A business-aviation ground handler tows jets in and out of crowded hangars at several airports. The tug driver can't see the wingtips, and there are seldom enough people to walk beside them. The company's equipment team wants an autonomous wingwalker: a four-wheel outdoor ground robot that keeps station at a wingtip while the aircraft is towed, watches its clearance, and warns the driver by light, sound and radio link. Its only payload is its own sensors.

The team will build and repair the robots itself, so ordinary hand tools and replaceable parts matter. A worn tyre must come off without opening a sealed drive. One wing repair costs more than several robots, so this may be a premium product, but money shouldn't go into equipment that thirty a year can't repay.

The robot works on aprons and over hangar door rails, in sun, rain and frost. People walk close to it, so any stop must work without software. It charges from the fleet's 42 V chargers.

| Need | Target or limit |
|---|---|
| Volume | 30 a year |
| Length, width, height | 1,000 x 800 x 700 mm at most |
| Mass | 60 kg at most, lifted by two people |
| Lifting point on each side | 560 N upward |
| Speed | at least 1.8 m/s |
| Turning | on the spot, on dry concrete (friction 0.8) |
| Slope | 10% |
| Rails | 20 mm high, at full speed |
| Uneven ground | all wheels loaded with one 25 mm out of plane |
| Stop | within 1 m of the command, on level ground |
| Stop circuit | ISO 13849-1, category 3 |
| Supply and running time | 36 V; 3 h at 200 W |
| Sensing distance | 30 m |
| Environment | IP54, -20 to 50 °C |

---

## What the apron asks of the wheels

I size the drives at the 60 kg limit, which puts 147 N on each wheel if the load is even. I start with 200 mm tyres, a 520 mm wheelbase and a 550 mm track.

- **Slope of 10%:** 60 x 9.81 x 0.1 x 0.1 m / 4 = 1.5 N m a wheel.
- **Turning on the spot:** the wheels scrub sideways as they drive. The drive's share of the friction is 260 / √(260² + 275²) = 0.69, so each needs 0.69 x 0.8 x 147 N x 0.1 m = 8.1 N m.
- **Climbing a 20 mm rail from rest:** the lever is √(100² - 80²) = 60 mm, so 147 N needs 8.8 N m.
- **Striking that rail at speed:** I allow 2.6 kN on a tyre, an estimate still to be tested.

## Four driven wheels, without steering

| Option | Verdict |
|---|---|
| Two driven wheels, two castors | fewer motors, but a 100 mm castor needs a push of 1.33 times its load to climb the rail, and a 200 mm one a wide swing circle |
| Steered axle | can't turn on the spot without large steering angles |
| Four driven wheels, steered by their speeds | chosen; the price is tyre wear |

A geared motor gives this torque from less copper, but adds gears that wear and makes a dead robot harder to push. I choose direct-drive hub motors. At 14 kPa of shear in the air gap, a stator 120 mm across and 32 mm long gives 14,000 x 2π x 0.06² x 0.032 = 10 N m.

| Each wheel | Needed | Given |
|---|---|---|
| Lasting torque | 8.8 N m | 10 N m; 24 N m peak |
| Reducer | none | direct drive |
| Driver current | 8 A at 10 N m | 15 A |
| Bearings in a rail strike | 1.4 kN outboard, 1.2 kN inboard | 6003 and 6005, about 3.2 and 6.5 kN static |
| Shaft at its clamp | 2,600 N x 58 mm / 1,001 mm³ = 151 MPa | about 240 MPa yield |
| Brake | 1.5 N m to hold on the slope | 5 N m |

## One beam keeps four tyres down

A rigid chassis lifts a wheel on uneven ground and loses grip there. Four sprung arms would cure that with four sets of links and springs. One rocking front axle needs a single pivot. A 25 mm offset over the 550 mm track asks for 2.6°; I allow 3.2° each way, or 30 mm, between rubber bump stops.

The beam is 40 x 32 mm, with a 20 mm cable slot. The upward part of a rail strike is 2.1 kN; at the slot's inner end it gives 2,080 x 215 / 3,413 = 131 MPa, against some 276 MPa yield in 6061-T6. Acetal guides at both ends keep a push on one wheel from twisting the beam on its 12 mm pivot screw. Rear shafts sit in fixed mounts.

## Stopping without software

Four spring-applied brakes give 4 x 5 N m / 0.1 m = 200 N. They also hold the 59 N of the slope. From the 2.2 m/s that the motors could reach, 60 kg would need 60 x 2.2² / (2 x 200) = 0.73 m after the brakes bite. I limit the speed to 1.8 m/s in the motor drivers, where braking takes 0.49 m. On a lost radio link the radio stop's delay and the brakes' reaction may then total (1 - 0.49) / 1.8 = 0.28 s. A delay of 0.5 s would miss that, so I choose a radio stop that opens after 0.15 s of silence, at the risk of false stops. It leaves 0.13 s for relay, contactors and brakes.

Two channels run through the stop button and the radio stop to a safety relay, which drops two contactors in series and the brakes. A shunt regulator takes the motors' energy, up to 97 J, when the battery can't. A hold-to-release button frees the brakes from a reserve battery, so a dead robot can be pushed.

## A low battery, a dry middle, a high view

The 36 V, 20 Ah pack lies across the robot in a well between the wheels, with its underside 108 mm up. Round it a bolted frame of 25 mm slotted profile carries most of the electronics on rubber mounts. A welded frame would have fewer screws, but needs a fixture and can't be altered with hand tools.

The lidar, rated for 40 m, stands on a stem from the roof plate, so the plastic deck doesn't carry it. Four fisheye cameras sit at the shoulders, a fifth on the beacon, and a depth camera looks ahead through a window. The deck shades a sector behind the lidar, which the cameras must cover.

Two 80 mm fans move air across the electronics and back through the computer's fins. At an estimated 10 L/s, the computer's 60 W warms the air by 60 / (1.2 x 1,005 x 0.01) = 5 K; the other units' heat and the sun's must still be added. Cowls keep rain off both openings.

## Thirty sets of covers a year

An injection mould for a shell 782 mm long can't be repaid at this volume; hand-laid laminate takes many hours a piece. Vacuum forming needs only simple tools for each cover, and asks for 3° of draft and round edges.

ASA grows in the sun. If a black skirt loses some 25 W/m² K from its two faces, full sun warms it by 1,000 / 25 = 40 K. At 50 °C that makes 90 °C, or 70 K above a 20 °C workshop. The farthest skirt screws are 382 mm from the middle, where the skirt grows by 382 x 95e-6 x 70 K = 2.54 mm and the aluminium frame by 382 x 23e-6 x 30 K = 0.26 mm. Each 14 mm sleeve stands in a 19 mm hole, which leaves 2.5 mm each way for the 2.28 mm between them; a 17 mm hole would leave only 1.5 mm. The sleeve's 24 mm flange covers the hole even then. ASA is close to softening at 90 °C, so the skirt's real heat is still to be measured.

At -20 °C the deck's outer screws, 271 mm from the middle of their pattern, need 271 x (95 - 23)e-6 x 40 K = 0.78 mm against the aluminium roof plate. Holes of 8 mm would leave 0.5 mm round the 7 mm sleeves, so the deck, and the shell where it holds the rear panel, get 9.5 mm holes, which leave 1.25 mm. In the sun that lets the white deck reach 75 °C over a roof plate at 50 °C: 271 x (95e-6 x 55 K - 23e-6 x 30 K) = 1.23 mm. The deck's real heat is still to be measured too. Skirt, deck and rear panel are centred on their sleeves before the screws are drawn up.

| Pieces | Material | Process |
|---|---|---|
| Shell, sensor deck, skirt | ASA, 3 mm | vacuum formed, routed |
| Hatches; window | ASA; polycarbonate | routed from sheet |
| Hatch frames, grips, nose ledge, duct, cowls | PA12 | nylon powder printing, no tools |
| Rails, cross members, posts | aluminium 6063-T6 | sawn, drilled, tapped |
| Pans, plates, straps, brackets | aluminium 5052-H32 | laser-cut, some bent |
| Axle beam, fork, rear mounts | aluminium 6061-T6 | milled |
| Hubs, side plates, beacon body | aluminium 6061-T6 | turned |
| Wheel rims | aluminium 5052-H32 | spun |
| Wheel shafts | stainless steel 303 | turned, milled |
| Flat seals and pads | foam | laser-cut |

Motors, brakes, bearings, tyres, battery, controls and sensors are bought.

## Cables through axles that don't turn

The shafts stand still, so each 7 mm motor cable leaves through a 10 mm bore. At the front it runs in the beam to a gland 65 mm from the pivot, where rocking moves it under 4 mm. Rear cables have slack for lowering a drive. All leads of the rear panel part at one plug.

## Building it and getting back in

The frame comes first, then floor, battery and wheels from below. Skirt and electronics follow from above, the lifting handles from the sides, then roof plate, shell and deck from above. The deck comes off first for service; the motor drivers are reached through the battery's well. Hand tools turn the screws, but bearings and clinch nuts need a press: the team must have one or buy those parts assembled.

Each tyre sits on a rim held by five screws, so the motor stays shut. The wheel arch overlaps the tyre's top by 17 mm, so a front wheel must hang on its axle, and a rear drive must be unbolted and let down 20 mm.

The handles are 22 mm tubes behind the side hatches. At mid-span, 560 N x 489 mm / 4 / 464 mm³ = 148 MPa.

## Check against the brief

| Target | Verdict |
|---|---|
| 30 a year | not shown: no mould for injection or casting, but tools and parts must still be priced |
| Size | met: 861 x 686 x 616 mm |
| 60 kg | to be tested: the pieces add up to 57 kg, and cables bring it to some 58 kg, which leaves 2 kg for both safety scanners |
| 560 N a side | to be tested: tube at 148 MPa, brackets and frame unproved |
| 1.8 m/s | met on new tyres: the drivers' limit of 172 rpm gives 1.8 m/s; missed at 1.78 once 1 mm has worn off, so the limit must follow the wear; the motors could reach 210 rpm |
| Turn; 10% slope | met: 8.1 and 1.5 N m with an even load, of 10 lasting and 24 at peak |
| 20 mm rail | to be tested: at the tyre's outer edge the strike gives the shaft 2,600 x 82 / 1,001 = 213 MPa, and fatigue is still to be worked out |
| 25 mm out of plane | met: 30 mm |
| Stop in 1 m | to be tested: 0.49 m plus reaction; on a lost radio link 0.49 + 1.8 x 0.15 = 0.76 m plus reaction; should the drivers' limit fail, 0.73 + 2.2 x 0.15 = 1.06 m, so it needs a guard without software |
| Category 3 | not shown: two channels, monitored contactors, but one short on the safety board could hold all four brakes open, so they need a second, monitored cut-off |
| 36 V, 3 h | to be tested in frost: 720 Wh / 200 W = 3.6 h when warm; 3 h take 83% of that, and lithium-ion cells often give less at -20 °C, so the pack needs a heater or more capacity |
| 30 m sensing | to be tested: lidar rated for 40 m, but blocked behind by deck and beacon; unless the cameras reach 30 m there, it needs a second lidar |
| IP54, -20 to 50 °C | to be tested: splash and dust at the cowls; at the estimated heats the skirt has 0.22 mm to spare and the deck 0.02, so holes and flanges must grow; in hot sun the skirt may come close to softening, and then needs another plastic |
| 42 V charging | to be tested: socket rated for 42 V, 10 A; the chargers' plug and current aren't known |
| Warning the driver | to be tested: beacon, 95 dB sounder, wireless router |
| Tyre change | to be tested: the motor stays shut, but a hanging front tyre passes the arch with under 2 mm to spare; the rear takes longer |

Three more weak spots stay open. The motor's side plate beside each tyre clears the ground by only 23 mm, which leaves 3 mm for the tyre's squash and wear where a rail runs alongside the tyre, not under it; it needs a smaller flange or a larger tyre. There are no springs but the tyres, so the shock on the sensors must be measured. And two screws must come out of each hatch before anyone can lift the robot; the handler must say if that will do.

A fourth I can't accept: the bumpers have no contact strip, so avoiding people rests on sensors and stops. A strip would act too late, so two opposite corners need outdoor safety scanners in the stop circuit. Until their price, room and mass are worked out, safe driving among people is missed.

The model that follows doesn't have the scanners, and that holds up its release.

design.py (build123d, millimetres) builds the pieces and their assembly, and ends with product, the parts list, where each made piece names the folder of its shop programs. Its other words: bodies: what moves as one, the first standing still; joins: how the copies of a body hold; joints: a tree, each at 0 in the pose drawn; holds_by: the pair that keeps a setting, or hand, or load; stops: copies that meet at the end of a range; rolls: how it runs on the floor; cables: drawn only; order: each copy with the way it comes from, and how far; show: about six seconds of the product at work; along: threaded on before the wire is fixed; yearly: how many are made in a year; spec: the ratings, loads, sizes and flows of such a product; drives: what moves each axis; tolerances: datums, sizes and fits that matter, by piece. Part 1 of 5:

FILE: design.py
"""Autonomous wingwalker: a four-wheel, skid-steered ground robot that watches a wingtip during towing.

X points forward, Y left and Z up, from the ground under the middle of the wheelbase.
"""

import math
from collections import namedtuple
from functools import cache

from build123d import *


# ---------------------------------------------------------------- Stock and standard sizes
WALL = 3  # formed ASA covers
DRAFT = 3  # on all upright walls of the formed covers
THIN, SHEET, PLATE = 2.28, 3.04, 4.76  # 5052 sheet: 0.090, 0.120 and 3/16 inch
BEND_R = {THIN: 2.5, SHEET: 4}
BOARD = 1.6
CLEAR = {3: 3.4, 4: 4.5, 5: 5.5, 6: 6.6}  # ISO 273 medium
CLINCH_HOLE = {3: 4.2, 4: 5.4, 5: 6.4}
PITCH = {3: 0.5, 4: 0.7, 5: 0.8, 6: 1, 10: 1.5}
FINE, RELIEF_W, RELIEF_ROOT = 1.5, 3, 1.2  # pitch of the M16, M20 and M30 threads, and the groove in which they end
PANEL_HOLE = 22.5  # IEC 60947-5-1 allows 22.3 to 22.7
GLAND_HOLE = 20.5
TAPPING_PILOT, DRILL_POINT = 2.3, 118
# Flanged sleeves carry the screws' load past plastic and foam; their holes leave the covers room to grow in the sun.
Limiter = namedtuple("Limiter", "screw d length flange_d flange_t hole")
SKIRT_LIMITER, COVER_LIMITER = Limiter(6, 14, 5, 24, 1.5, 19), Limiter(4, 7, 5, 13, 1, 9.5)  # a skirt sleeve spans the frame's slot
GUIDE_LIMITER, SHELL_LIMITER = Limiter(6, 11, 38, 14, 2, 11.1), Limiter(6, 9, 5, 13, 1, 9.2)
BOND = 0.4  # room round a bonded insert
LEAD = 0.5  # lead-in chamfers
FLAT_GASKETS = {"Camera gasket": (38, 19.5), "Antenna gasket": (26, 15.5), "Barrel gasket": (28, 21.5)}  # outside and inside
FLAT_GASKET_T, SEATED = 2, 1.5  # free, and squeezed
FOAM_T, FOAM_SEATED = 3, 2  # closed-cell seals: free, and squeezed

# ---------------------------------------------------------------- Running gear
AXLE_X, AXLE_Z, WHEEL_Y = 260, 100, 305  # WHEEL_Y: the tyre's outer face
TYRE_D, TYRE_W, TYRE_SHOULDER = 200, 60, 6
# A wheel's own z points outward from the tyre's outer face, and its y points up.
COVER_D, COVER_BACK = 133, -5
COVER_STEPS = [(58, 1), (56.5, 3), (54.5, 3), (53, 5.5, 1), (47, 5.5), (37.5, 16, 3), (20, 16), (17, 21, 2)]  # radius, height, blend
COVER_PIN_R, COVER_PIN_HOLE = 50, (4, 3)  # two holes for a pin spanner, at the foot of the cone
COVER_DISH, COVER_FLOOR = [(58, COVER_BACK), (56, -3), (50, -2), (40, 7.5)], 18.5
# Bolt-on rim, all
HUB_D, RIM_PLAY, RIM_BEND, RIM_END = 140, 0.5, 4, -51
BEAD_D, BEAD_END, TYRE_STRETCH = 154, -13.5, 2  # the tyre's bore is this much smaller than the rim, on each side
RIM_D = HUB_D + RIM_PLAY + 2 * THIN
NAVE_TOP, NAVE_R, RIM_PILOT_D, RIM_PILOT_PLAY = 2, 38, 46, 0.2
RIM_SCREW_R, RIM_SCREW_N, RIM_TAP = 31, 5, 9
# Hub motor, all
HUB_FACE, HUB_FLOOR, HUB_CORNER, HUB_MOUTH, HUB_FLANGE_D, HUB_FLANGE_T = -7.6, -12, 3, -60, 154, 8
BOSS_D, BOSS_FOOT, BOSS_TOP, END_CAP = 30, 4.5, 15.5, (19, 6)
Bearing = namedtuple("Bearing", "bore d width inner_ring relief z press")  # press: N6 and P6 take 0.02 of the C4 play at -20 C; retaining compound holds the rings when hot
OUTER_BEARING, INNER_BEARING = Bearing(17, 35, 10, 22.8, 29, -9, 0.02), Bearing(25, 47, 12, 32, 41, -66, 0.029)  # 6003, 6005
JOURNAL_PLAY = 0.015  # g6: the standing inner rings slide
ROTOR_D, ROTOR_TOP, ROTOR_L, MAGNETS, MAGNET_W, AIR_GAP = 132, -15, 36, 30, 11, 0.5
STATOR_D, STATOR_BORE, STATOR_TOP, STACK, TEETH = 120, 78, -17, 32, 27  # 14 kPa in the air gap give 10 N m
ROTOR_STOP_D = 126
ENCODER_D, ENCODER_SEAT, ENCODER_R = 50, -11, 20
SPIGOT_L, SPIGOT_BORE, SPIGOT_PLAY = 6, 124, 0.04
HUB_RING_D, HUB_GROOVE, HUB_GROOVE_W = 129, -58.5, 2.65
SIDE_T, BEARING_BOSS_D, BEARING_BOSS_END, SIDE_BOSS_D, SIDE_BOSS_END, SIDE_HOLE_D = 4, 55, -70.5, 44, -77, 27
SHIM_D, SHIM_T, END_PLAY = 35, 0.5, 0.1  # DIN 988; each wheel gets the shims that leave it this end play, within 0.05
SEAL_BORE, SEAL_D, SEAL_W, SEAL_TOP, SEAL_CONE = 24, 35, 7, -67, (-84, -81)  # the cone leads the lip on, DIN 3760
FLATS_AF, FLATS_END, FLATS_LEAD = 40, -71, 2.5  # the brake rotor's drive
HUB_SCREW_R, HUB_SCREW_N = 72.5, 6
MOUNT_FACE, CLAMP_L, CLAMP_D, CLAMP_PLAY = -88, 43, 22, 0.03
SHAFT_FLAT, FLAT_SPAN, FLAT_R = 9, (-127, -99), 0.06 * IN  # the flat lies deep in the clamp, away from the greatest moment
GUIDE_ROD_TAP = (6, 10)  # a rod screwed in here leads the stator through the bearing, clear of the magnets
COLLAR_D, SEAT_D, CARRIER_BACK, CARRIER_FACE = 30, 20, -37, -18
CLIP_D, CLIP_W, CLIP_T = 19, 1.5, 1.2  # DIN 471 for a shaft of 20, whose groove is 1.3 wide
KEY_W, KEY_L, KEY_SINK, KEYWAY_TO = 6, 16, 3.5, 12.8  # DIN 6885
CABLE_BORE, CABLE_BORE_END, CABLE_WINDOW = 10, -42, (-51, -38)
MOTOR_CABLE, BRAKE_CABLE, LIDAR_CABLE, BRAKE_CABLE_X, BUSH_L, RUBBER_GRIP = 7, 3, 5.5, 6, 12, 0.3
STATOR_PIN, STATOR_PIN_HOLE, STATOR_PIN_OUT, STATOR_PIN_Z = (3, 8), 3.1, 1.5, -28  # ISO 2338; it clocks the teeth to the Hall sensors
CARRIER_FLANGE_D, CARRIER_FLANGE_T, CARRIER_DISH_D, CARRIER_PLAY = 82, 2, 70, 0.05
SPOKES, SPOKE_TAP, SPOKE_R, SPOKE_WINDOW = (45, 135, 225, 315), 8, 26, (12, 30)  # window: width, degrees
HALL_GAP, HALL_R, HALL_SPAN, HALL_SCREW_R = 18, (30, 60.5), (25, 155), 34.5
LATCH_R, LATCH_SLOTS, LATCH_NOTCH = 59, (3, 6, 9), (4.2, 4)  # every third slot is 120 electrical degrees on; notch: width, length
LATCH_SIZE, LATCH_LEAD, LATCH_LEAD_L, LATCH_PITCH, LATCH_HOLE = (1.5, 4, 3.15), 0.4, 9.5, 1.27, 0.75  # flat TO-92
# Shaft clamps, rear wheel mounts and brakes, all
MOUNT_W, MOUNT_END, MOUNT_T, MOUNT_CORNER = 112, -186, 10, 6
CLAMP_W, CLAMP_UNDER, CLAMP_TAP, CAP_SIZE, CAP_T = 74, -8.5, 12, (50, 24.5), 20
CLAMP_SCREW_AT = [(x, sum(FLAT_SPAN) / 2 + z) for x in (-17.5, 17.5) for z in (-6.5, 6.5)]
MOUNT_SCREW_X, MOUNT_SCREW_Z = 45, (-105, -175)
MOUNT_WINDOW_Z, MOUNT_WINDOW_D = -156, 44
FRONT_GLAND_Y, REAR_GLAND_Y, CABLE_LOOP = 65, 95, 8  # on this slack a rear drive comes down 20, and its rim passes under the arch
BRAKE_D, BRAKE_FACE, BRAKE_SCREW_AT, BRAKE_TAP, BRAKE_SEAL = 86, -65.5, [(-31, 0), (31, 0)], 9, (63, 5)
# Front axle, which rocks so that all four wheels keep their load, all
BEAM_W, BEAM_H, BEAM_HUB, BEAM_FILLET, BEAM_LAND = 40, 32, (64, 36), 6.5, 2  # the land stays between the neck's fillets and the step for a cap
BEAM_SLOT, BEAM_SLOT_W, BEAM_PORT_Y, BEAM_PORT_D = (50, 168), 20, 125, 12
PIVOT_D, PIVOT_L, PIVOT_THREAD, PIVOT_HEAD = 12, 100, (10, 16), (18, 9)  # ISO 7379
PIVOT_BUSH, PIVOT_FLANGE, PIVOT_PLAY = (14, 17), (20, 1), 0.4
FORK_W, FORK_T, FORK_EAR, FORK_DROP, FORK_SCREW_Y = 64, 6, (25, 28), 13, 24
GUIDE_W, GUIDE_Y, GUIDE_SCREW_Y, GUIDE_PLAY = 30, (165, 210), (175, 200), 0.3
ROCK = 3.2  # degrees each way: one wheel may stand 30 higher or lower than the rest, and a hanging wheel's rim passes under the arch
BUFFER, BUFFER_T, BUFFER_PLATE, BUFFER_PITCH, BUFFER_WELL_D = (70, 25), 8, 2, 40, 13

# ---------------------------------------------------------------- Frame, all
PROFILE, SLOT_W, SLOT_LIP, SLOT_ROOM, SLOT_SHOULDER, SLOT_DEPTH, CORE_D = 25, 6.5, 2.2, 14, 4, 8.25, 5  # 25 series
FRAME_BORE_D, END_TAP, FRAME_SEAL_T = 11, 17, 3
FLOOR_UNDER = 136
FRAME_FOOT, MOUNT_TOP = FLOOR_UNDER + SHEET, FLOOR_UNDER - AXLE_Z
FRAME_TOP, RAIL_Z = FRAME_FOOT + PROFILE, FRAME_FOOT + PROFILE / 2
RAIL_Y, END_X = 200, 355
RAIL_L, CROSS_L = 2 * END_X + PROFILE, 2 * RAIL_Y - PROFILE
CROSS_X = sorted(s * x for s in (1, -1) for x in (AXLE_X - MOUNT_SCREW_X, AXLE_X + MOUNT_SCREW_X, END_X))
POST_X, POST_L, BEARER_Z = (-AXLE_X, 0, AXLE_X), 256.2, 202
FLOOR_CORNER, WELL_OPENING = 6, (200, 366)
FLOOR_SCREW_AT = [(sx * x, sy * y) for x, y in ((172, RAIL_Y), (END_X, 80)) for sx in (1, -1) for sy in (1, -1)]
DRAIN_AT, WELL_DRAIN_AT, DRAIN_HOLE = [(AXLE_X, 105), (-AXLE_X, -62), (330, 0), (-330, 0)], [(84, 0), (-84, 0)], 10
DRIVER_X, DRIVER_SIZE, DRIVER_HOLES = 151, (97, 150, 32), [(x, y) for x in (5, 38) for y in (-62, 62)]
ROOF_UNDER = FRAME_TOP + POST_L
ROOF_TOP = ROOF_UNDER + PLATE
ROOF_X, ROOF_Y, ROOF_CORNER, ROOF_SINK_D = (-278, 292), 238, 6, 13.6
ROOF_WINDOWS = [(-300, -243), (-178, 234)]  # from x, to x; the gasket lies on the bar between them
ROOF_TONGUE, ROOF_SLOTS, ROOF_SLOT_Y, ROOF_SLOT_W = (70, 100), [(-175, -25), (50, 205)], 190, 44  # the receiver stands on the tongue
ROOF_WINDOW_Y, ROOF_WINDOW_R = 155, 20
ROOF_GASKET_T, ROOF_GASKET_X, ROOF_GASKET_Y = 3, (-240, -185, 294), 160

# ---------------------------------------------------------------- Belly pan and battery
BELLY_FOOT, BELLY_TOP, BELLY_X, BELLY_Y = 104, 182, 100, 282
BELLY_END_ANGLE, BELLY_SIDE_ANGLE, BELLY_SEAM = 63, 55, 0.3
BELLY_FLANGE_Y, BELLY_WING_Y, BELLY_FLANGE_X, BELLY_SCREW_X = 216, 229, 142, 130
BATTERY_SIZE, BATTERY_PAD_T = (136, 340, 95), 3
BATTERY_FOOT = BELLY_FOOT + THIN + 2  # the pad is squeezed to 2
STRAP_Y, STRAP_W, STRAP_X, STRAP_SCREW_X, STRAP_PLAY = 110, 25, 95, 86, 1
WELL_SEAL_W, WELL_SEAL_X, BELLY_SPACER_D = 10, 117, 12

# ---------------------------------------------------------------- Skirt
SKIRT_FOOT, SKIRT_TOP, FENDER_TOP = 122, 190, 239
SKIRT_EDGE = 10  # the hot sheet needs this radius
SKIRT_Y, BUMPER_X, BUMPER_Y, SKIRT_CORNER_X = 343, (437, -424), 270, (386, -378)  # front, rear
SKIRT_CORNER_R = 14
FENDER = [(143, SKIRT_TOP, 8), (171, FENDER_TOP, 38), (344, FENDER_TOP, 45), (377, SKIRT_TOP, 14)]
ARCH_TOP = 183
ARCH = [(325, ARCH_TOP, 40), (360, 160, 40), (377, SKIRT_FOOT), (377, SKIRT_FOOT - 20)]
ARCH_DEPTH = 20
SKIRT_WELL, SKIRT_WELL_R, SKIRT_WELL_ROOT, SKIRT_SEAT = (742, 446), 25, 4, FRAME_TOP + FOAM_SEATED
SKIRT_OPENING, SKIRT_OPENING_R, POST_NOTCH = (681, 371), 5, (30, 213.5)
SKIRT_SCREW_AT = [(sx * x, sy * RAIL_Y) for x in (130, 325) for sx in (1, -1) for sy in (1, -1)] + [(END_X, 0), (-END_X, 0)]
POCKET = [(112, 140, 5), (178, 176, 4)]
POCKET_FLOOR, POCKET_DEPTH, POCKET_RIM, POCKET_FLANGE = [(106, 149, 3), (148, 171, 2.5)], 20, 1.5, 5
CORNER_PANEL_Z, CORNER_PANEL_DEPTH, CORNER_PANEL_END, CORNER_PANEL_R = (137, 167), 1.2, 9, 4
CORNER_PANEL_SLOPE = 20  # the hot sheet follows no steeper step

# ---------------------------------------------------------------- Shell
SEAM, SHELL_SEAL_T, SHELL_SEAL_W = 2, 3, 10  # between shell and skirt, and the foam in it
SHELL_FOOT, SHELL_TOP, SHELL_X, SHELL_Y = SKIRT_TOP + SEAM, 430, 391, 323
SHELL_BLEND, SHELL_EDGE = 30, 10
NOSE_X, NOSE_SLOPE = 302, 39
SHOULDER, SHOULDER_SLOPE = (0, 313, 387), 34
CORNER, CORNER_HEADING, CHEEK_HEADING, CHEEK_RISE = (300, 316, 329), 43, 62, 30
CAMERA_X, CAMERA_Z = 288, 380
CAMERA_D, CAMERA_BEZEL, CAMERA_DOME_R, CAMERA_L = 42, 3, 19.5, 14
CAMERA_NOTCH_D = 2.5
CAMERA_PIN_AT, CAMERA_PIN, CAMERA_PIN_HOLE = (0, 14.5), (3, 4), 3.2  # clocks each camera
ANTENNA_Y, ANTENNA_D, ANTENNA_H, ANTENNA_HOLE = -270, 26, 47, 16.5
ANTENNA_WASHER_D = 42
ANTENNA_BOSS_R, ANTENNA_BOSS_TOP, ANTENNA_BOSS_H = 32, 427, 45
ANTENNA_BOSS_EDGE, ANTENNA_BOSS_ROOT = 7, 4
MID_Z = 280  # where heights on a drafted wall equal heights above the ground

HATCH_TOP, HATCH_X, HATCH_KNEE, HATCH_FOOT = 369, 281, 251, 217
HATCH_OPENING = [(146, HATCH_FOOT, 10), (183, HATCH_KNEE, 25), (HATCH_X, HATCH_KNEE, 8), (HATCH_X, 318, 22), (216, HATCH_TOP, 22)]
LIGHT_NOTCH = [(65, 202, 6), (91, HATCH_FOOT, 6)]
HATCH_GAP, HATCH_SINK, HATCH_T, HATCH_EDGE = 3, 1, 3, 1
BEVEL_SLOPE, BEVEL_INSET = 30, 1  # round the hatch openings and the window
GRIP_NOTCH = [(261, 240), (261, 304, 5), (273, 314, 4), (290, 314), (290, 240)]
GRIP_AT, GRIP_POCKET, GRIP_FLOOR = (269.5, 281), (17, 52), 19
GRIP_SIZE, GRIP_SHIFT, GRIP_DEPTH, GRIP_TONGUE, GRIP_HOOK = (28, 57), 3.5, 22, (18, 44, 3), 7.5
GASKET_LINE = [(146, 221, 12), (184, 255, 20), (215, 255, 12), (215, 356, 14), (205, 364, 14)]
GASKET_W, GASKET_T, LEDGE, FRAME_BACK, FRAME_LAP = 8, 3, 6.1, 9, 8
MAGNET, MAGNET_X, MAGNET_Z, MAGNET_TAB, MAGNET_TAB_BACK = (12, 4), (-130, 0, 130), (238, 347), (18, 26), 14
SHELL_SCREW_X, SHELL_SCREW_Z, SHELL_SCREW_PITCH, SHELL_SEAT, SHELL_BOSS_D = 225, 296, 60, 9, 20
SHELL_BOSS = SHELL_SEAT + SHELL_LIMITER.length
BRACKET_H, BRACKET_LEG, BRACKET_TAIL, BRACKET_PITCH, BRACKET_SLOT, BRACKET_SCREW_L = 84, 33, 16, 50, 14, 10
HANDLE_D, HANDLE_WALL, HANDLE_AT, HANDLE_PLUG_L, HANDLE_PLAY, HANDLE_END_PLAY = 22, 1.5, (28, -19), 20, 0.3, 2
STIFFENER, STIFFENER_Z = [(190, 0), (190, 4, 2), (160, 20, 10)], 292
LENS_T, SIDE_LENS, SIDE_LIGHT_Z, SIDE_LENS_SINK = 6, (120, 10), 209.5, 0.5
FRONT_LIGHT_Z, FRONT_LENS = 353.5, [(63, -5.5, 2), (68, 5.5, 2)]
FRONT_NOTCH, FRONT_NOTCH_SINK = [(72, 346, 5), (98, 372)], 2
STRIP, STRIP_HOLE_X, SIDE_STRIP_SINK, FRONT_STRIP_SINK = (142, 14), 66, 13, 18
WINDOW, WINDOW_R, WINDOW_Z, WINDOW_SINK, WINDOW_T = (284, 72), 8, 276, 1, 3
WINDOW_LAP, WINDOW_BACK, DEPTH_CAMERA, DEPTH_CAMERA_PITCH, BRIDGE_T = 8, 7, (124, 29, 26), 95, 4
REAR_Z, REAR_OPENING, REAR_PANEL, REAR_R = 275, (364, 96), (400, 130), 8
REAR_SCREW_AT = [(x, y) for x in (-180, -60, 60, 180) for y in (-56, 56)]
PANEL_GASKET_T, PANEL_GAP = 3, COVER_LIMITER.length - WALL
FAN, FAN_T, FAN_PITCH, FAN_X, FAN_RECESS, FILTER_T = 80, 25, 71.5, 122, 2, 6
COWL, COWL_DEPTH, COWL_WALL, COWL_SCREW_X, COWL_EAR, COWL_RIB_X = 90, 34, 2, 52, (14, 4), (-22, 22)
LOUVRE_Y, LOUVRE_SLOPE, COWL_DRAIN_W = (-15, 15), 20, 10
GRILLE_D, GRILLE_PITCH, GRILLE_SLOT = 74, 7.5, 5
CONTROLS = {"Release switch": (46, 22), "Reset button": (-46, 22), "Charging socket": (46, -22), "Sounder": (-46, -22)}
ISOLATOR_FLANGE, ISOLATOR_BODY, ISOLATOR_HOLE, ISOLATOR_PITCH = (58, 5), (46, 38), 47, 44  # in the panel's middle
ISOLATOR_STUD, ISOLATOR_STUD_AT = (8, 18), [(13, 0), (-13, 0)]

# ---------------------------------------------------------------- Sensor deck
HOOD_LINE = [(-215, 228, 20), (348, 228, 30), (377, 182, 12)]
HOOD_GAP = 1.5
HOOD_SCREW_AT = [(x, y) for x in (-190, 30, 225) for y in (-175, 175)]
LEDGE_FROM, LEDGE_OUT, LEDGE_IN, LEDGE_FLOOR, LEDGE_BACK = 293, 11, 11, 5, 8
LEDGE_FOOT, LEDGE_STEP = 336, 361
DECK_TOP, DECK_REAR, DECK_Y, DECK_EDGE, DECK_BROW = 535, -198, 131, 6, 35
DECK_CORNER_R, DECK_SINK = 12, 14
PEDESTAL_TOP, PEDESTAL_Y, PEDESTAL_X, PEDESTAL_CHAMFER = 494, 48, (276, 313), 22
PEDESTAL_EDGE, PEDESTAL_ROOT = 6, 2.5
LIDAR_X, LIDAR_D, LIDAR_H, LIDAR_FOOT, NECK_D = 267, 47, 50, 501, 19
STEM_BORE, STEM_FOOT, STEM_HEAD, STEM_SPIGOT, STEM_SCREW_R, STEM_KEY_HOLE = 15, (44, 8), (42, 3), (20, 4), 16, 5  # an RJ45 plug passes the bore
DOWEL, DOWEL_AT, LIDAR_TAP, LIDAR_SKIRT, LIDAR_HOLE, COLLAR_LIP = (3, 6), (0, 16), 7, 2, 50, (3, 1)  # the deck lifts off over the lidar
LIDAR_RING, LIDAR_GROOVE = (20, 1.5), (23.5, 19.5, 1.15)  # groove: outside, inside, depth
STOP_Y, STOP_Z, STOP_PLATE_D = 45, 485, 76
BEACON_D, BEACON_FOOT_D, BEACON_NECK, BEACON_BRIM, BEACON_SEAT, BEACON_LENS_H, BEACON_CAP_T = 112, 82, 11, 19, 21, 34, 3
BEACON_BLEND = 5
FLUTES, FLUTE_R, FLUTE_DEPTH = 48, 3 / 16 * IN, 0.7
BEACON_BORE, BEACON_SPIGOT, BEACON_ROOM, BEACON_RING_D, BEACON_HOLE = 104.4, 4.5, (56, 13), 77, 54
LENS_RING, LENS_GROOVE_W, LENS_GROOVE_FROM, LENS_PLAY, BEACON_WASHER_D = (102, 1.5), 2, 1.2, 0.3, 90
BEACON_SCREW_R, BEACON_TAP, BEACON_BOARD, BEACON_BOARD_SCREW_R, BOARD_TAP, THERMAL_PAD_T = 33, 8, (100, 50), 45, 5, 0.5
CAP_STEM_D, CAP_BORE, CAP_SCREW_R, CAP_SCREW_ANGLES, CAP_TAP = 48, 34, 20.5, (40, 140, 270), 10  # the cap fits one way only
BEACON_PORT, PORT_BUSH, REFLECTOR_D, REFLECTOR_FOOT = (7, 30.5), (3, 7.5), 88, 34.5  # port: diameter, height; bush: bore, length

# ---------------------------------------------------------------- Electronics, all
BOBBIN_H, BOBBIN_Y, BOBBIN_STUD, BOBBIN_TAP = 15, 150, 7, 8
TRAY_UNDER = BEARER_Z + PROFILE / 2 + BOBBIN_H
TRAY_TOP = TRAY_UNDER + SHEET
TRAY, TRAY_FLANGE, VENT_D, VENT_PITCH = (590, 342), 15, 14, 40
GROMMET_AT, GROMMET_HOLE, GROMMET_BORE = [(DRIVER_X, 18), (0, 0), (-DRIVER_X, -18)], 46, 40
SAFETY_AT, SAFETY, SAFETY_HOLES, STANDOFF_L = (160, 112), (150, 100), [(x, y) for x in (-70, 0, 70) for y in (-45, 45)], 12
RECEIVER_X = -150
SOCKET_D, SOCKET_L, UNIT_TAP = 10, 8, 7
EAR_L, EAR_W, EAR_T = 12, 14, 2  # mounting ears, which are screwed down from above
Unit = namedtuple("Unit", "at size holes top side")  # top: x, y of the sockets on top; side: x of those that face +y


def eared(at, size, rows=(0,), top=(), side=()):
    """The ears stand at the two ends of the longer side."""
    reach = (max(size[:2]) + EAR_L) / 2
    return Unit(at, size, [(end * reach, row) if size[0] >= size[1] else (row, end * reach) for end in (1, -1) for row in rows], top, side)


PANEL_WAYS, PANEL_PLUG_Y = [11.5 * k - 40.25 for k in range(8)], 12
UNITS = {
    "Computer": eared((150, -100), (170, 130, 60), (-35, 35), side=[16.5 * k - 74.25 for k in range(10)]),
    "Ethernet switch": eared((-10, -125), (95, 65, 28), side=[-33, -11, 11, 33]),
    "Router": eared((-135, -125), (85, 75, 26), side=[-26, 0, 26]),
    "Radio stop receiver": eared((-240, -85), (70, 45, 25), top=[(0, 0)]),
    "Main fuse": eared((-76, -30), (70, 26, 22), top=[(24, 0), (-24, 0)]),
    "Charge fuse": eared((205, 19), (26, 70, 22), top=[(0, 24), (0, 6)]),
    "Fuse block": eared((-100, 40), (100, 45, 30), top=[(-10, -11), (-38, -11), (38, 11), (8, 11), (-22, 11)]),
    **{name: eared((-240, y), (60, 56, 48), top=[(16, 14), (16, -14), (-16, -14), (-16, 14)]) for name, y in (("Contactor", 60), ("Second contactor", -15))},
    "Safety relay": eared((268, 75), (45, 100, 75), top=[(x, y) for x in (-10, 10) for y in (-36, -12, 12, 36)]),
    "Reserve battery": eared((271, -65), (42, 110, 40), top=[(0, 40), (0, 20)]),
    "Panel socket": eared((23, 59), (96, 56, 26), top=[(x, -17) for x in PANEL_WAYS]),
    **{f"Converter {volts} V": eared((22 - 100 * k, 130), (74, 74, 32), top=[(-18, -24), (18, -24)]) for k, volts in enumerate((19, 24, 12))},
}
PANEL_PLUG = Unit((UNITS["Panel socket"].at[0], UNITS["Panel socket"].at[1] + PANEL_PLUG_Y), (96, 30, 26), [], [(x, 0) for x in PANEL_WAYS], [])
PLUG_INSERT = (84, 20, 14)
RECEIVER = Unit((RECEIVER_X, 0), (60, 70, 24), [(0, -24), (0, 24)], [], [0])
SHUNT = Unit((-AXLE_X, 0), (56, 90, 32), [(x, y) for x in (-20, 20) for y in (-37, 37)], [(20, 0)], [])
BATTERY_SOCKETS, DRIVER_SOCKETS = [(0, 9), (0, -9)], [(0, 18), (10, 6), (-25, -45)]
# Plugs on the safety board: place on the board, and what each one serves
PLUGS = {"supply": (-56, 41), "armed": (-41, 41), "release": (-22, 41), "sounder": (11, 41), "permit": (25, 41),
         "front left brake": (41, 41), "front right brake": (56, 41), "rear left brake": (41, 27), "rear right brake": (56, 27),
         "computer": (-56, -41), "drivers": (-42, -41), "left fan": (-27, -41), "right fan": (-12, -41), "beacon": (12, -41),
         "left strip": (30, -41), "right strip": (44, -41), "front strip": (58, -41)}
Station = namedtuple("Station", "x size at")  # a section of the air duct: width and height, and the y and z of its middle
DUCT_STATIONS = [*[Station(x, (62, 46), (-123, 289)) for x in (-300, 20)], Station(56, (122, 28), (-93, 290)), *[Station(x, (136, 28), (-100, 290)) for x in (64, 235)]]
DUCT_WALL, DUCT_FLANGE, DUCT_BORE, DUCT_SEAL_T, DUCT_GAP, DUCT_RIB_Y = 2, (84, 2), 76, 6, 4, (-20, 20)
DUCT_FEET, DUCT_FOOT, DUCT_FOOT_T = [(x, -159) for x in (-215, -72, 47)], 16, 3
STRIP_PLUG, BEACON_PLUG, HALL_PLUG, ENCODER_PLUG = (-56, 0), (0, 45), (0, 34), (-15.5, 30.5)


# ================================================================ Sketches and planes
def outline(corners, plane=Plane.XY, grow=0):
    """A face from corners (x, y) or (x, y, radius), grown all round."""
    with BuildSketch() as sketch:
        Polygon(*[corner[:2] for corner in corners], align=None)
        for x, y, radius in (corner for corner in corners if len(corner) > 2):
            fillet(sketch.vertices().sort_by_distance((x, y, 0))[0], radius)
        if grow:
            offset(amount=grow)
    return plane * sketch.sketch


def both_sides(half):
    """The corners on the +x side, followed by their mirror image."""
    return [*half, *[(-corner[0], *corner[1:]) for corner in reversed(half)]]


def both_flanks(half):
    """The corners on the +y side, followed by their mirror image."""
    return [*half, *[(corner[0], -corner[1], *corner[2:]) for corner in reversed(half)]]


def rectangle(size, radius=0, at=(0, 0)):
    corners = [(at[0] + sx * size[0] / 2, at[1] + sy * size[1] / 2) for sx, sy in ((1, -1), (1, 1), (-1, 1), (-1, -1))]
    return [(*corner, radius) for corner in corners] if radius else corners


def half_section(points):
    """The section (radius, z) of a round piece."""
    return outline(points, Plane.XZ)


def level(z):
    return Plane.XY.offset(z)


def polar(radius, angle):
    return radius * math.cos(math.radians(angle)), radius * math.sin(math.radians(angle))


def circle_of(radius, count, start=0):
    return [polar(radius, start + 360 * k / count) for k in range(count)]


def tan(angle):
    return math.tan(math.radians(angle))


def facet(point, heading, rise):
    """A plane that looks toward heading and rise degrees upward; its y runs uphill."""
    flat, up = polar(1, rise)
    return Plane(point, x_dir=(*polar(1, heading + 90), 0), z_dir=(*polar(flat, heading), up))


def wall_plane(reach, foot, heading, mid=MID_Z):
    """A drafted wall that stands reach from the middle at height foot; its y is the height above the ground."""
    plane = facet((*polar(reach - (mid - foot) * tan(DRAFT), heading), mid), heading, DRAFT)
    return Plane(plane.origin - plane.y_dir * mid, x_dir=plane.x_dir, z_dir=plane.z_dir)


def all_round(point, heading, rise):
    """A facet of the front left quarter and its three mirror images."""
    x, y, z = point
    return [facet((sx * x, sy * y, z), sy * (heading if sx > 0 else 180 - heading), rise) for sx in (1, -1) for sy in (1, -1)]


def drilled(plane, points, diameter, depth):
    """Holes into the piece in hand, down from a plane."""
    with BuildSketch(plane) as holes:
        with Locations(*points):
            Circle(diameter / 2)
    extrude(holes.sketch, -depth, dir=plane.z_dir, mode=Mode.SUBTRACT)


def tapped(plane, points, size, depth):
    """Blind threads, over a tap drill that goes three pitches deeper."""
    drilled(plane, points, size, depth)
    drilled(plane, points, size - PITCH[size], depth + 3 * PITCH[size])


def round_boss(plane, points, diameter, height):
    with BuildSketch(plane) as bosses:
        with Locations(*points):
            Circle(diameter / 2)
    extrude(bosses.sketch, height, dir=plane.z_dir)


def flipped(plane):
    """The same plane seen from behind, with its x kept."""
    return Plane(plane.origin, x_dir=plane.x_dir, z_dir=-plane.z_dir)


def from_behind(points):
    """The same points on a flipped plane."""
    return [(x, -y) for x, y in points]


SIDES = [wall_plane(SHELL_Y, SHELL_FOOT, heading) for heading in (90, -90)]
FRONT, REAR = (wall_plane(SHELL_X, SHELL_FOOT, heading) for heading in (0, 180))
BUMPERS = [wall_plane(abs(x), SKIRT_FOOT, heading, (SKIRT_FOOT + SKIRT_TOP) / 2) for x, heading in zip(BUMPER_X, (0, 180))]
NOSES = [facet((s * NOSE_X, 0, SHELL_TOP), heading, 90 - NOSE_SLOPE) for s, heading in ((1, 0), (-1, 180))]
SHOULDERS = [facet((0, s * SHOULDER[1], SHOULDER[2]), s * 90, 90 - SHOULDER_SLOPE) for s in (1, -1)]
CHEEKS = all_round(CORNER, CHEEK_HEADING, CHEEK_RISE)
SHELL_FACETS = [level(SHELL_TOP), FRONT, REAR, *NOSES, *SHOULDERS, *CHEEKS, *all_round(CORNER, CORNER_HEADING, DRAFT)]
CAMERA_SEATS = [cheek.shift_origin(cheek.intersect(Axis((math.copysign(CAMERA_X, cheek.origin.X), 0, CAMERA_Z), (0, 1, 0)))) for cheek in CHEEKS]
DECK_BACK = wall_plane(-DECK_REAR, SHELL_TOP, 180, STOP_Z)
DECK_SIDES = [facet((0, s * DECK_Y, SHELL_TOP), s * 90, DRAFT) for s in (1, -1)]
PEDESTAL_FACETS = [level(PEDESTAL_TOP), facet((PEDESTAL_X[1], 0, SHELL_TOP), 0, DRAFT), facet((0, 0, SHELL_TOP), 180, DRAFT),
                   *[facet((PEDESTAL_X[0], s * (PEDESTAL_Y + WALL), SHELL_TOP), s * heading, DRAFT) for s in (1, -1) for heading in (90, 90 - PEDESTAL_CHAMFER)]]
SKIRT_SIDE = both_sides([*FENDER, (2 * AXLE_X, SKIRT_TOP), (2 * AXLE_X, 0)])
HOOD_PLAN = both_flanks(HOOD_LINE)
ARCH_LINE = both_sides(ARCH)
HATCH_CUTOUT = both_sides([*LIGHT_NOTCH, *HATCH_OPENING])
WINDOW_CUTOUT = rectangle(WINDOW, WINDOW_R, (0, WINDOW_Z))
SKIRT_CUTOUT = both_flanks([(SKIRT_OPENING[0] / 2, SKIRT_OPENING[1] / 2, SKIRT_OPENING_R),
                            *[corner for x in reversed(POST_X) for corner in (
                                (x + POST_NOTCH[0] / 2, SKIRT_OPENING[1] / 2), (x + POST_NOTCH[0] / 2, POST_NOTCH[1], 3.5),
                                (x - POST_NOTCH[0] / 2, POST_NOTCH[1], 3.5), (x - POST_NOTCH[0] / 2, SKIRT_OPENING[1] / 2))],
                            (-SKIRT_OPENING[0] / 2, SKIRT_OPENING[1] / 2, SKIRT_OPENING_R)])


def corner_panel(end, side):
    """The drafted face on one corner of the skirt (end 0 is the front), and the panel that is sunk into it."""
    tip, root = Vector(BUMPER_X[end], side * BUMPER_Y, SKIRT_FOOT), Vector(SKIRT_CORNER_X[end], side * SKIRT_Y, SKIRT_FOOT)
    normal = (root - tip).cross(Vector(0, 0, side * math.copysign(1, tip.X)))
    plane = facet(tip, math.degrees(math.atan2(normal.Y, normal.X)), DRAFT)
    way, length = math.copysign(1, plane.to_local_coords(root).X), (root - tip).length + 2 * CORNER_PANEL_R
    low, high = (z - SKIRT_FOOT for z in CORNER_PANEL_Z)
    return plane, rectangle((length, high - low), CORNER_PANEL_R, (way * (CORNER_PANEL_END + length / 2), (low + high) / 2))


# ================================================================ Skin: each body lies depth under the outer face
def blended(facets, radius, depth):
    """The body behind a set of facets, with all of its edges blended."""
    with BuildPart() as body:
        with Locations((0, 0, SHELL_TOP - AXLE_Z)):
            Box(3 * SHELL_X, 3 * SHELL_Y, 2 * SHELL_Y)
        for plane in facets:
            split(bisect_by=plane.offset(-radius), keep=Keep.BOTTOM)
        offset(amount=radius - depth, kind=Kind.ARC)
    return body.part


def edges_on(body, planes):
    return [edge for edge in body.edges() if any(all(abs(plane.to_local_coords(edge @ t).Z) < 1e-3 for t in (0, 0.5, 1)) for plane in planes)]


@cache
def hull(depth):
    return blended(SHELL_FACETS, SHELL_BLEND, depth)


@cache
def shell_body(depth, foot):
    with BuildPart() as boss:
        boss_foot = ANTENNA_BOSS_TOP - ANTENNA_BOSS_H
        with BuildSketch(level(boss_foot)):
            with Locations((0, ANTENNA_Y + ANTENNA_BOSS_R)):
                SlotCenterToCenter(2 * ANTENNA_BOSS_R, 2 * (ANTENNA_BOSS_R - depth), rotation=90)
        extrude(amount=ANTENNA_BOSS_H - depth, taper=DRAFT)
        fillet(boss.edges().group_by(Axis.Z)[-1], ANTENNA_BOSS_EDGE - depth)
    with BuildPart() as body:
        add(hull(depth))
        split(bisect_by=level(foot), keep=Keep.TOP)
        for side in SIDES:
            split(bisect_by=side.offset(-depth), keep=Keep.BOTTOM)
        fillet([edge for edge in edges_on(body, [side.offset(-depth) for side in SIDES]) if edge.center().Z > foot + 1], SHELL_EDGE - depth)
        hull_before = body.part
        add(boss.part)
        fillet(new_edges(hull_before, boss.part, combined=body.part), ANTENNA_BOSS_ROOT + depth)
    return body.part


@cache
def deck_body(depth):
    foot = SHELL_TOP - DECK_SINK
    brow_x, toe_x = (NOSE_X - (z - SHELL_TOP) / tan(NOSE_SLOPE) for z in (DECK_TOP, foot))
    with BuildPart() as deck:
        extrude(outline([(2 * DECK_REAR, foot - depth), (toe_x + depth / tan(NOSE_SLOPE), foot - depth), (brow_x, DECK_TOP, DECK_BROW), (2 * DECK_REAR, DECK_TOP)], Plane.XZ, -depth), 2 * DECK_Y, both=True)
        for plane in (*DECK_SIDES, DECK_BACK):
            split(bisect_by=plane.offset(-depth), keep=Keep.BOTTOM)
        fillet([edge for edge in edges_on(deck, [DECK_BACK.offset(-depth)]) if abs(edge.center().Y) > 1], DECK_CORNER_R - depth)
        upright = [edge for edge in deck.edges() if edge.center().X < brow_x and edge.center().Z < DECK_TOP - depth - 1]
        fillet([edge for edge in deck.edges() if edge not in upright and edge.center().Z > foot + 1 and (abs(edge.center().Y) > 1 or edge.center().X < 0)], DECK_EDGE - depth)
    with BuildPart() as pedestal:
        add(blended(PEDESTAL_FACETS, PEDESTAL_EDGE, depth))
        split(bisect_by=level(foot - WALL), keep=Keep.TOP)
    with BuildPart() as body:
        add(deck.part)
        add(hull(depth))
        ramp_before = body.part
        add(pedestal.part)
        fillet(new_edges(ramp_before, pedestal.part, combined=body.part), PEDESTAL_ROOT + depth)
    return body.part


@cache
def skirt_body(depth, foot):
    walls = [*BUMPERS, *[wall_plane(SKIRT_Y, SKIRT_FOOT, heading) for heading in (90, -90)], *[corner_panel(end, side)[0] for end in (0, 1) for side in (1, -1)]]
    with BuildPart() as well:
        extrude(outline(rectangle([size + 2 * depth for size in SKIRT_WELL]), level(SKIRT_SEAT + WALL - depth)), AXLE_Z)
        draft(well.faces().filter_by(Plane.XY, reverse=True), level(SKIRT_SEAT + WALL), -DRAFT)
        fillet(well.edges().group_by(Axis.Z)[1], SKIRT_WELL_R + depth)
        fillet(well.edges().group_by(Axis.Z)[0], SKIRT_WELL_ROOT + depth)
    with BuildPart() as body:
        with Locations((0, 0, foot)):
            Box(3 * SHELL_X, 3 * SHELL_Y, FENDER_TOP, align=(Align.CENTER, Align.CENTER, Align.MIN))
        for plane in walls:
            split(bisect_by=plane.offset(-depth), keep=Keep.BOTTOM)
        fillet(body.edges().group_by(Axis.Z)[1], SKIRT_CORNER_R - depth)
        extrude(outline(SKIRT_SIDE, Plane.XZ, -depth), 2 * SKIRT_Y, both=True, mode=Mode.INTERSECT)
        add(well.part, mode=Mode.SUBTRACT)
        tops = [face for face in body.faces() if face.normal_at().Z > 0.2 and face.center().Z > ARCH_TOP]
        rims = [edge for face in tops for edge in face.edges() if sum(edge in other.edges() for other in tops) == 1]
        fillet(rims, SKIRT_EDGE - depth)
        for plane, panel in (corner_panel(end, side) for end in (0, 1) for side in (1, -1)):
            loft([outline(panel, plane.offset(rise - CORNER_PANEL_DEPTH - depth), depth * tan(CORNER_PANEL_SLOPE / 2) + rise / tan(CORNER_PANEL_SLOPE)) for rise in (0, 2 * CORNER_PANEL_DEPTH)],
                 ruled=True, mode=Mode.SUBTRACT)
    return body.part


# ================================================================ Covers
def bevel(wall, corners):
    """Bevels an opening in a drafted wall of the piece in hand; the slope counts from the upright."""
    above, below = ((WALL + LEAD) / tan(BEVEL_SLOPE + side * DRAFT) for side in (1, -1))
    mouth = Plane(wall.location * Pos(0, (above - below) / 2, LEAD))
    loft([outline(corners, wall.offset(-WALL), -BEVEL_INSET), outline(corners, mouth, (above + below) / 2 - BEVEL_INSET)], ruled=True, mode=Mode.SUBTRACT)


def make_shell():
    with BuildPart() as shell:
        add(shell_body(0, SHELL_FOOT))
        add(shell_body(WALL, SHELL_FOOT - WALL), mode=Mode.SUBTRACT)
        extrude(outline(SKIRT_SIDE, Plane.XZ, SEAM), 2 * SHELL_Y, both=True, mode=Mode.SUBTRACT)
        extrude(outline(HATCH_CUTOUT, Plane.XZ), 2 * SHELL_Y, both=True, mode=Mode.SUBTRACT)
        extrude(outline(WINDOW_CUTOUT, Plane.YZ), 2 * SHELL_X, mode=Mode.SUBTRACT)
        for side in SIDES:
            bevel(side, HATCH_CUTOUT)
        bevel(FRONT, WINDOW_CUTOUT)
        extrude(outline(rectangle(REAR_OPENING, REAR_R, (0, REAR_Z)), Plane.YZ), -2 * SHELL_X, mode=Mode.SUBTRACT)
        extrude(outline(HOOD_PLAN, level(FRONT_NOTCH[0][1]), HOOD_GAP), AXLE_Z, mode=Mode.SUBTRACT)
        extrude(outline(both_sides(FRONT_NOTCH), Plane.YZ), 2 * SHELL_X, mode=Mode.SUBTRACT)
        for seat in CAMERA_SEATS:
            drilled(seat.offset(1), [(0, 0)], GLAND_HOLE, 2 * WALL)
            drilled(seat.offset(1), [CAMERA_PIN_AT], CAMERA_PIN_HOLE, 2 * WALL)
        drilled(level(ANTENNA_BOSS_TOP), [(0, ANTENNA_Y)], ANTENNA_HOLE, WALL)
        drilled(REAR.offset(1), [(x, REAR_Z + y) for x, y in REAR_SCREW_AT], COVER_LIMITER.hole, 2 * WALL)
    return shell.part


def make_shell_seal():  # foam tape under the shell's foot
    with BuildPart() as inside:
        add(hull(SHELL_SEAL_W))
        for side in SIDES:
            split(bisect_by=side.offset(-SHELL_SEAL_W), keep=Keep.BOTTOM)
    with BuildPart() as seal:
        add(shell_body(0, SKIRT_TOP))
        extrude(outline(SKIRT_SIDE, Plane.XZ, SHELL_SEAL_T), 2 * SHELL_Y, both=True, mode=Mode.INTERSECT)
        extrude(outline(SKIRT_SIDE, Plane.XZ), 2 * SHELL_Y, both=True, mode=Mode.SUBTRACT)
        add(inside.part, mode=Mode.SUBTRACT)
    return seal.part


def make_sensor_deck():
    """The raised deck, the lidar's pedestal and the hood, formed as one."""
    with BuildPart() as deck:
        add(deck_body(0))
        extrude(outline(HOOD_PLAN, level(FRONT_NOTCH[0][1])), DECK_TOP, mode=Mode.INTERSECT)
        add(deck_body(WALL), mode=Mode.SUBTRACT)
        drilled(level(DECK_TOP), [(0, 0)], BEACON_HOLE, WALL)
        drilled(level(DECK_TOP), circle_of(BEACON_SCREW_R, 3), CLEAR[4], WALL)
        drilled(level(PEDESTAL_TOP), [(LIDAR_X, 0)], LIDAR_HOLE, WALL)
        drilled(level(SHELL_TOP), HOOD_SCREW_AT, COVER_LIMITER.hole, WALL)
        drilled(DECK_BACK, [(-STOP_Y, STOP_Z)], PANEL_HOLE, WALL)
    return deck.part


def make_skirt():
    """Four fenders, two sills and two bumpers, formed as one ring."""
    with BuildPart() as skirt:
        add(skirt_body(0, SKIRT_FOOT))
        add(skirt_body(WALL, SKIRT_FOOT - WALL), mode=Mode.SUBTRACT)
        extrude(outline(SKIRT_CUTOUT, level(SKIRT_FOOT)), SKIRT_TOP, mode=Mode.SUBTRACT)
        for side in (1, -1):
            extrude(outline(ARCH_LINE, Plane.XZ.offset(side * SKIRT_Y)), -side * ARCH_DEPTH, mode=Mode.SUBTRACT)
        for x in BUMPER_X:
            extrude(outline(both_sides(POCKET), Plane.YZ.offset(x)), -math.copysign(ARCH_DEPTH, x), mode=Mode.SUBTRACT)
        drilled(level(SKIRT_SEAT + WALL), SKIRT_SCREW_AT, SKIRT_LIMITER.hole, WALL)
    return skirt.part


# The pieces on a wall are drawn on that wall's plane: z = 0 is the outer face, and y the height above the ground.
def make_bumper_pocket():
    mouth, floor = both_sides(POCKET), both_sides(POCKET_FLOOR)
    with BuildPart() as pocket:
        extrude(outline(mouth, grow=-BOND), -WALL)
        extrude(outline(mouth, level(-WALL), POCKET_FLANGE), -2)
        loft([outline(mouth, level(-WALL - 2), 1), outline(floor, level(-POCKET_DEPTH - 2), 2)], ruled=True)
        loft([outline(mouth, grow=-POCKET_RIM), outline(floor, level(-POCKET_DEPTH))], ruled=True, mode=Mode.SUBTRACT)
    return pocket.part


HATCH_BACK = HATCH_SINK + HATCH_T


def make_hatch():
    with BuildPart() as hatch:
        extrude(outline(both_sides(HATCH_OPENING), level(-HATCH_SINK), -HATCH_GAP), -HATCH_T)
        for side in (1, -1):
            extrude(outline([(side * corner[0], *corner[1:]) for corner in GRIP_NOTCH]), -HATCH_BACK, mode=Mode.SUBTRACT)
        chamfer(hatch.edges().group_by(Axis.Z)[-1], HATCH_EDGE)
    return hatch.part


def make_hatch_grip():
    """A finger cup that reaches behind the hatch's end, with the hatch's screw in its floor."""
    length, width, thickness = GRIP_TONGUE
    with BuildPart() as grip:
        extrude(outline(rectangle(GRIP_SIZE, 7, (-GRIP_SHIFT, 0)), level(-HATCH_BACK)), HATCH_BACK - GRIP_DEPTH)
        extrude(outline(rectangle((2 * length, width), 3, (-GRIP_SHIFT - GRIP_SIZE[0] / 2, 0)), level(-HATCH_BACK)), -thickness)
        extrude(outline(rectangle((GRIP_POCKET[0] + GRIP_HOOK, GRIP_POCKET[1]), 5, (-GRIP_HOOK / 2, 0))), -GRIP_FLOOR, mode=Mode.SUBTRACT)
        drilled(Plane.XY, [(0, 0)], CLEAR[5], GRIP_DEPTH)
    return grip.part


def make_hatch_stiffener():  # a rib that stands on the hatch's back
    with BuildPart() as rib:
        extrude(outline(both_sides(STIFFENER)), HATCH_T)
    return rib.part


def make_hatch_gasket():
    with BuildPart() as gasket:
        extrude(outline(both_sides(GASKET_LINE)), GASKET_T)
        extrude(outline(both_sides(GASKET_LINE), grow=-GASKET_W), GASKET_T, mode=Mode.SUBTRACT)
    return gasket.part

def strip_bosses(plane, start, sink, z):
    """Two bosses for a light strip's board, with pilots for its screws."""
    holes = [(-STRIP_HOLE_X, z), (STRIP_HOLE_X, z)]
    round_boss(plane.offset(-start), holes, 7, start - sink)
    drilled(plane.offset(9 - sink), holes, TAPPING_PILOT, 9)


SHELL_SCREW_AT = [(sx * SHELL_SCREW_X, SHELL_SCREW_Z + sz * SHELL_SCREW_PITCH / 2) for sx in (1, -1) for sz in (1, -1)]
MAGNET_AT, MAGNET_FLOOR = [(x, z) for x in MAGNET_X for z in MAGNET_Z], HATCH_BACK + 2 * MAGNET[1]


def make_hatch_frame():
    """Bonded behind the hatch opening: the gasket's ledge, six tabs for magnets, two wells for the grips and the side light's black surround."""
    length, width, thickness = GRIP_TONGUE
    with BuildPart() as frame:
        extrude(outline(HATCH_CUTOUT, level(-WALL), FRAME_LAP), WALL - FRAME_BACK)
        extrude(outline(SKIRT_SIDE, grow=2 * SEAM), -FRAME_BACK, mode=Mode.SUBTRACT)
        extrude(outline(both_sides(HATCH_OPENING), grow=BOND), -LEDGE, mode=Mode.SUBTRACT)
        extrude(outline(both_sides(GASKET_LINE), grow=-GASKET_W - 1), -FRAME_BACK, mode=Mode.SUBTRACT)
        extrude(outline(both_sides([LIGHT_NOTCH[0], (*LIGHT_NOTCH[1][:2], 0.8)]), level(-WALL / 2), -BOND), WALL / 2 - FRAME_BACK)
        for side in (1, -1):
            at = (side * (GRIP_AT[0] - GRIP_SHIFT), GRIP_AT[1])
            tongue = rectangle((2 * length, width), 3, (at[0] - side * GRIP_SIZE[0] / 2, at[1]))
            extrude(outline(rectangle(GRIP_SIZE, 7, at), level(-LEDGE), 3), LEDGE - GRIP_DEPTH - 2)
            extrude(outline(tongue, level(-LEDGE), 2.5), -thickness - 1)
            round_boss(level(-GRIP_DEPTH), [(side * GRIP_AT[0], GRIP_AT[1])], 11, -11)
            extrude(outline(rectangle(GRIP_SIZE, 7, at), grow=1), -GRIP_DEPTH, mode=Mode.SUBTRACT)
            extrude(outline(tongue, grow=1), -HATCH_BACK - thickness - BOND, mode=Mode.SUBTRACT)
            drilled(level(-GRIP_DEPTH), [(side * GRIP_AT[0], GRIP_AT[1])], 5, 9.5)
        tab_face = MAGNET_FLOOR - MAGNET[1] + BOND
        for x, z in MAGNET_AT:
            toward_rim = math.copysign(MAGNET_TAB[1] - MAGNET_TAB[0], z - STIFFENER_Z) / 2
            extrude(outline(rectangle(MAGNET_TAB, 4, (x, z + toward_rim)), level(-tab_face)), tab_face - MAGNET_TAB_BACK)
        drilled(level(-tab_face), MAGNET_AT, MAGNET[0] + BOND, MAGNET_FLOOR - tab_face)
        round_boss(level(-FRAME_BACK), SHELL_SCREW_AT, SHELL_BOSS_D, FRAME_BACK - SHELL_BOSS)
        drilled(Plane.XY, SHELL_SCREW_AT, SHELL_LIMITER.flange_d + BOND, SHELL_SEAT)
        drilled(Plane.XY, SHELL_SCREW_AT, SHELL_LIMITER.hole, SHELL_BOSS)
        for grow, depth in ((BOND, SIDE_LENS_SINK + LENS_T), (-3, FRAME_BACK)):
            with BuildSketch():
                with Locations((0, SIDE_LIGHT_Z)):
                    SlotOverall(SIDE_LENS[0] + grow, SIDE_LENS[1] + grow)
            extrude(amount=-depth, mode=Mode.SUBTRACT)
        strip_bosses(Plane.XY, FRAME_BACK, SIDE_STRIP_SINK, SIDE_LIGHT_Z)
    return frame.part


def make_side_lens():
    with BuildPart() as lens:
        with BuildSketch():
            SlotOverall(*SIDE_LENS)
        extrude(amount=LENS_T)
    return lens.part


def make_front_lens():
    with BuildPart() as lens:
        extrude(outline(both_sides(FRONT_LENS)), LENS_T)
    return lens.part


def hood_band(outer, inner, top, bottom, foot=LEDGE_FOOT):
    """The layer from top to bottom under the nose, along the hood's seam."""
    with BuildPart() as band:
        extrude(outline(HOOD_PLAN, level(foot), outer), AXLE_Z)
        extrude(outline(HOOD_PLAN, grow=inner), SHELL_TOP + 1, mode=Mode.SUBTRACT)
        split(bisect_by=Plane.YZ.offset(LEDGE_FROM), keep=Keep.TOP)
        add(hull(top), mode=Mode.INTERSECT)
        add(hull(bottom), mode=Mode.SUBTRACT)
    return band.part


def make_nose_ledge():
    """Bonded under the nose: it carries the hood's seal and the front light."""
    lens = [(x, FRONT_LIGHT_Z + y, radius) for x, y, radius in both_sides(FRONT_LENS)]
    with BuildPart() as housing:
        extrude(outline(both_sides(FRONT_NOTCH), FRONT, -BOND), -LEDGE_BACK - 1)
        add(hull(FRONT_NOTCH_SINK), mode=Mode.INTERSECT)
    with BuildPart() as ledge:
        add(hood_band(LEDGE_OUT, -LEDGE_IN, WALL, LEDGE_BACK))
        add(housing.part)
        add(hood_band(HOOD_GAP, -LEDGE_IN - 1, -1, LEDGE_FLOOR, LEDGE_STEP), mode=Mode.SUBTRACT)
        strip_bosses(FRONT, LEDGE_BACK, FRONT_STRIP_SINK, FRONT_LIGHT_Z)
        extrude(outline(lens, FRONT, BOND / 2), -LENS_T, mode=Mode.SUBTRACT)
        extrude(outline(rectangle((2 * STRIP_HOLE_X - 12, 7), 2, (0, FRONT_LIGHT_Z)), FRONT), -FRONT_STRIP_SINK, mode=Mode.SUBTRACT)
    return ledge.part


def make_hood_seal():  # foam tape
    return hood_band(-4, -LEDGE_IN + 1, WALL - 0.8, LEDGE_FLOOR)


def make_window():
    with BuildPart() as pane:
        extrude(outline(rectangle(WINDOW, WINDOW_R), grow=-1), WINDOW_T)
    return pane.part


DEPTH_CAMERA_BACK = WINDOW_BACK + 1 + DEPTH_CAMERA[2]
DEPTH_CAMERA_HOLES = [(-DEPTH_CAMERA_PITCH / 2, 0), (DEPTH_CAMERA_PITCH / 2, 0)]


def make_window_frame():
    pane, bridge_w, sill = rectangle(WINDOW, WINDOW_R), DEPTH_CAMERA_PITCH + 20, -WINDOW[1] / 2
    with BuildPart() as frame:
        extrude(outline(pane, level(-WALL), WINDOW_LAP), WALL - WINDOW_BACK)
        extrude(outline(pane), -WINDOW_SINK - WINDOW_T, mode=Mode.SUBTRACT)
        extrude(outline(pane, grow=1 - WINDOW_LAP), -WINDOW_BACK, mode=Mode.SUBTRACT)
        back = -DEPTH_CAMERA_BACK
        bridge = [(sill, -WINDOW_BACK), (sill, back - BRIDGE_T, 8), (10, back - BRIDGE_T), (10, back), (sill + BRIDGE_T, back, 4), (sill + BRIDGE_T, -WINDOW_BACK)]
        extrude(outline(bridge, Plane.YZ), bridge_w / 2, both=True)
        drilled(level(back), DEPTH_CAMERA_HOLES, CLEAR[4], BRIDGE_T)
    return frame.part


# ================================================================ Beacon and lidar stem
BEACON_FLOOR, BEACON_ROOF = BEACON_SEAT + BEACON_SPIGOT, BEACON_SEAT + BEACON_LENS_H + LENS_PLAY
BEACON_TOP, CAP_CEILING, SPIGOT_R = BEACON_ROOF + BEACON_CAP_T, BEACON_ROOF - BEACON_SPIGOT, (BEACON_BORE - BOND) / 2
BEACON_BOARD_SCREW_AT, CAP_SCREW_AT = circle_of(BEACON_BOARD_SCREW_R, 3, 30), [polar(CAP_SCREW_R, angle) for angle in CAP_SCREW_ANGLES]
BEACON_BASE_OUTSIDE = [(BEACON_RING_D / 2, 0), (BEACON_RING_D / 2, 1.5), (BEACON_FOOT_D / 2, 1.5), (BEACON_FOOT_D / 2, BEACON_NECK, BEACON_BLEND),
                       (BEACON_D / 2 + 1, BEACON_BRIM), (BEACON_D / 2 + 1, BEACON_SEAT), (SPIGOT_R, BEACON_SEAT), (SPIGOT_R, BEACON_FLOOR - LEAD), (SPIGOT_R - LEAD, BEACON_FLOOR)]
BEACON_CAP_OUTSIDE = [(CAP_STEM_D / 2 - LEAD, BEACON_FLOOR), (CAP_STEM_D / 2, BEACON_FLOOR + LEAD), (CAP_STEM_D / 2, CAP_CEILING), (SPIGOT_R - LEAD, CAP_CEILING),
                      (SPIGOT_R, CAP_CEILING + LEAD), (SPIGOT_R, BEACON_ROOF), (BEACON_D / 2, BEACON_ROOF), (BEACON_D / 2, BEACON_TOP - LEAD), (BEACON_D / 2 - LEAD, BEACON_TOP)]
REFLECTOR_BORE = CAP_STEM_D + 0.2
BEACON_PORT_SEAT = facet((0, CAP_STEM_D / 2, BEACON_PORT[1]), 90, 0)
REFLECTOR_OUTSIDE = [(CAP_STEM_D / 2 + 2, REFLECTOR_FOOT), (REFLECTOR_D / 2, CAP_CEILING - LEAD), (REFLECTOR_D / 2, CAP_CEILING)]
LENS_GROOVES = [(z, z + LENS_GROOVE_W) for z in (BEACON_SEAT + LENS_GROOVE_FROM, BEACON_ROOF - LENS_GROOVE_FROM - LENS_GROOVE_W)]
LENS_INSIDE = [(BEACON_BORE / 2 + LEAD, BEACON_LENS_H), (BEACON_BORE / 2, BEACON_LENS_H - 2 * LEAD), (BEACON_BORE / 2, 2 * LEAD), (BEACON_BORE / 2 + LEAD, 0)]


def thread_relief(diameter, z):
    """The groove in which an outside fine thread ends, from z upward."""
    root = diameter / 2 - RELIEF_ROOT
    revolve(half_section([(root, z), (diameter, z), (diameter, z + RELIEF_W), (root, z + RELIEF_W)]), Axis.Z, mode=Mode.SUBTRACT)
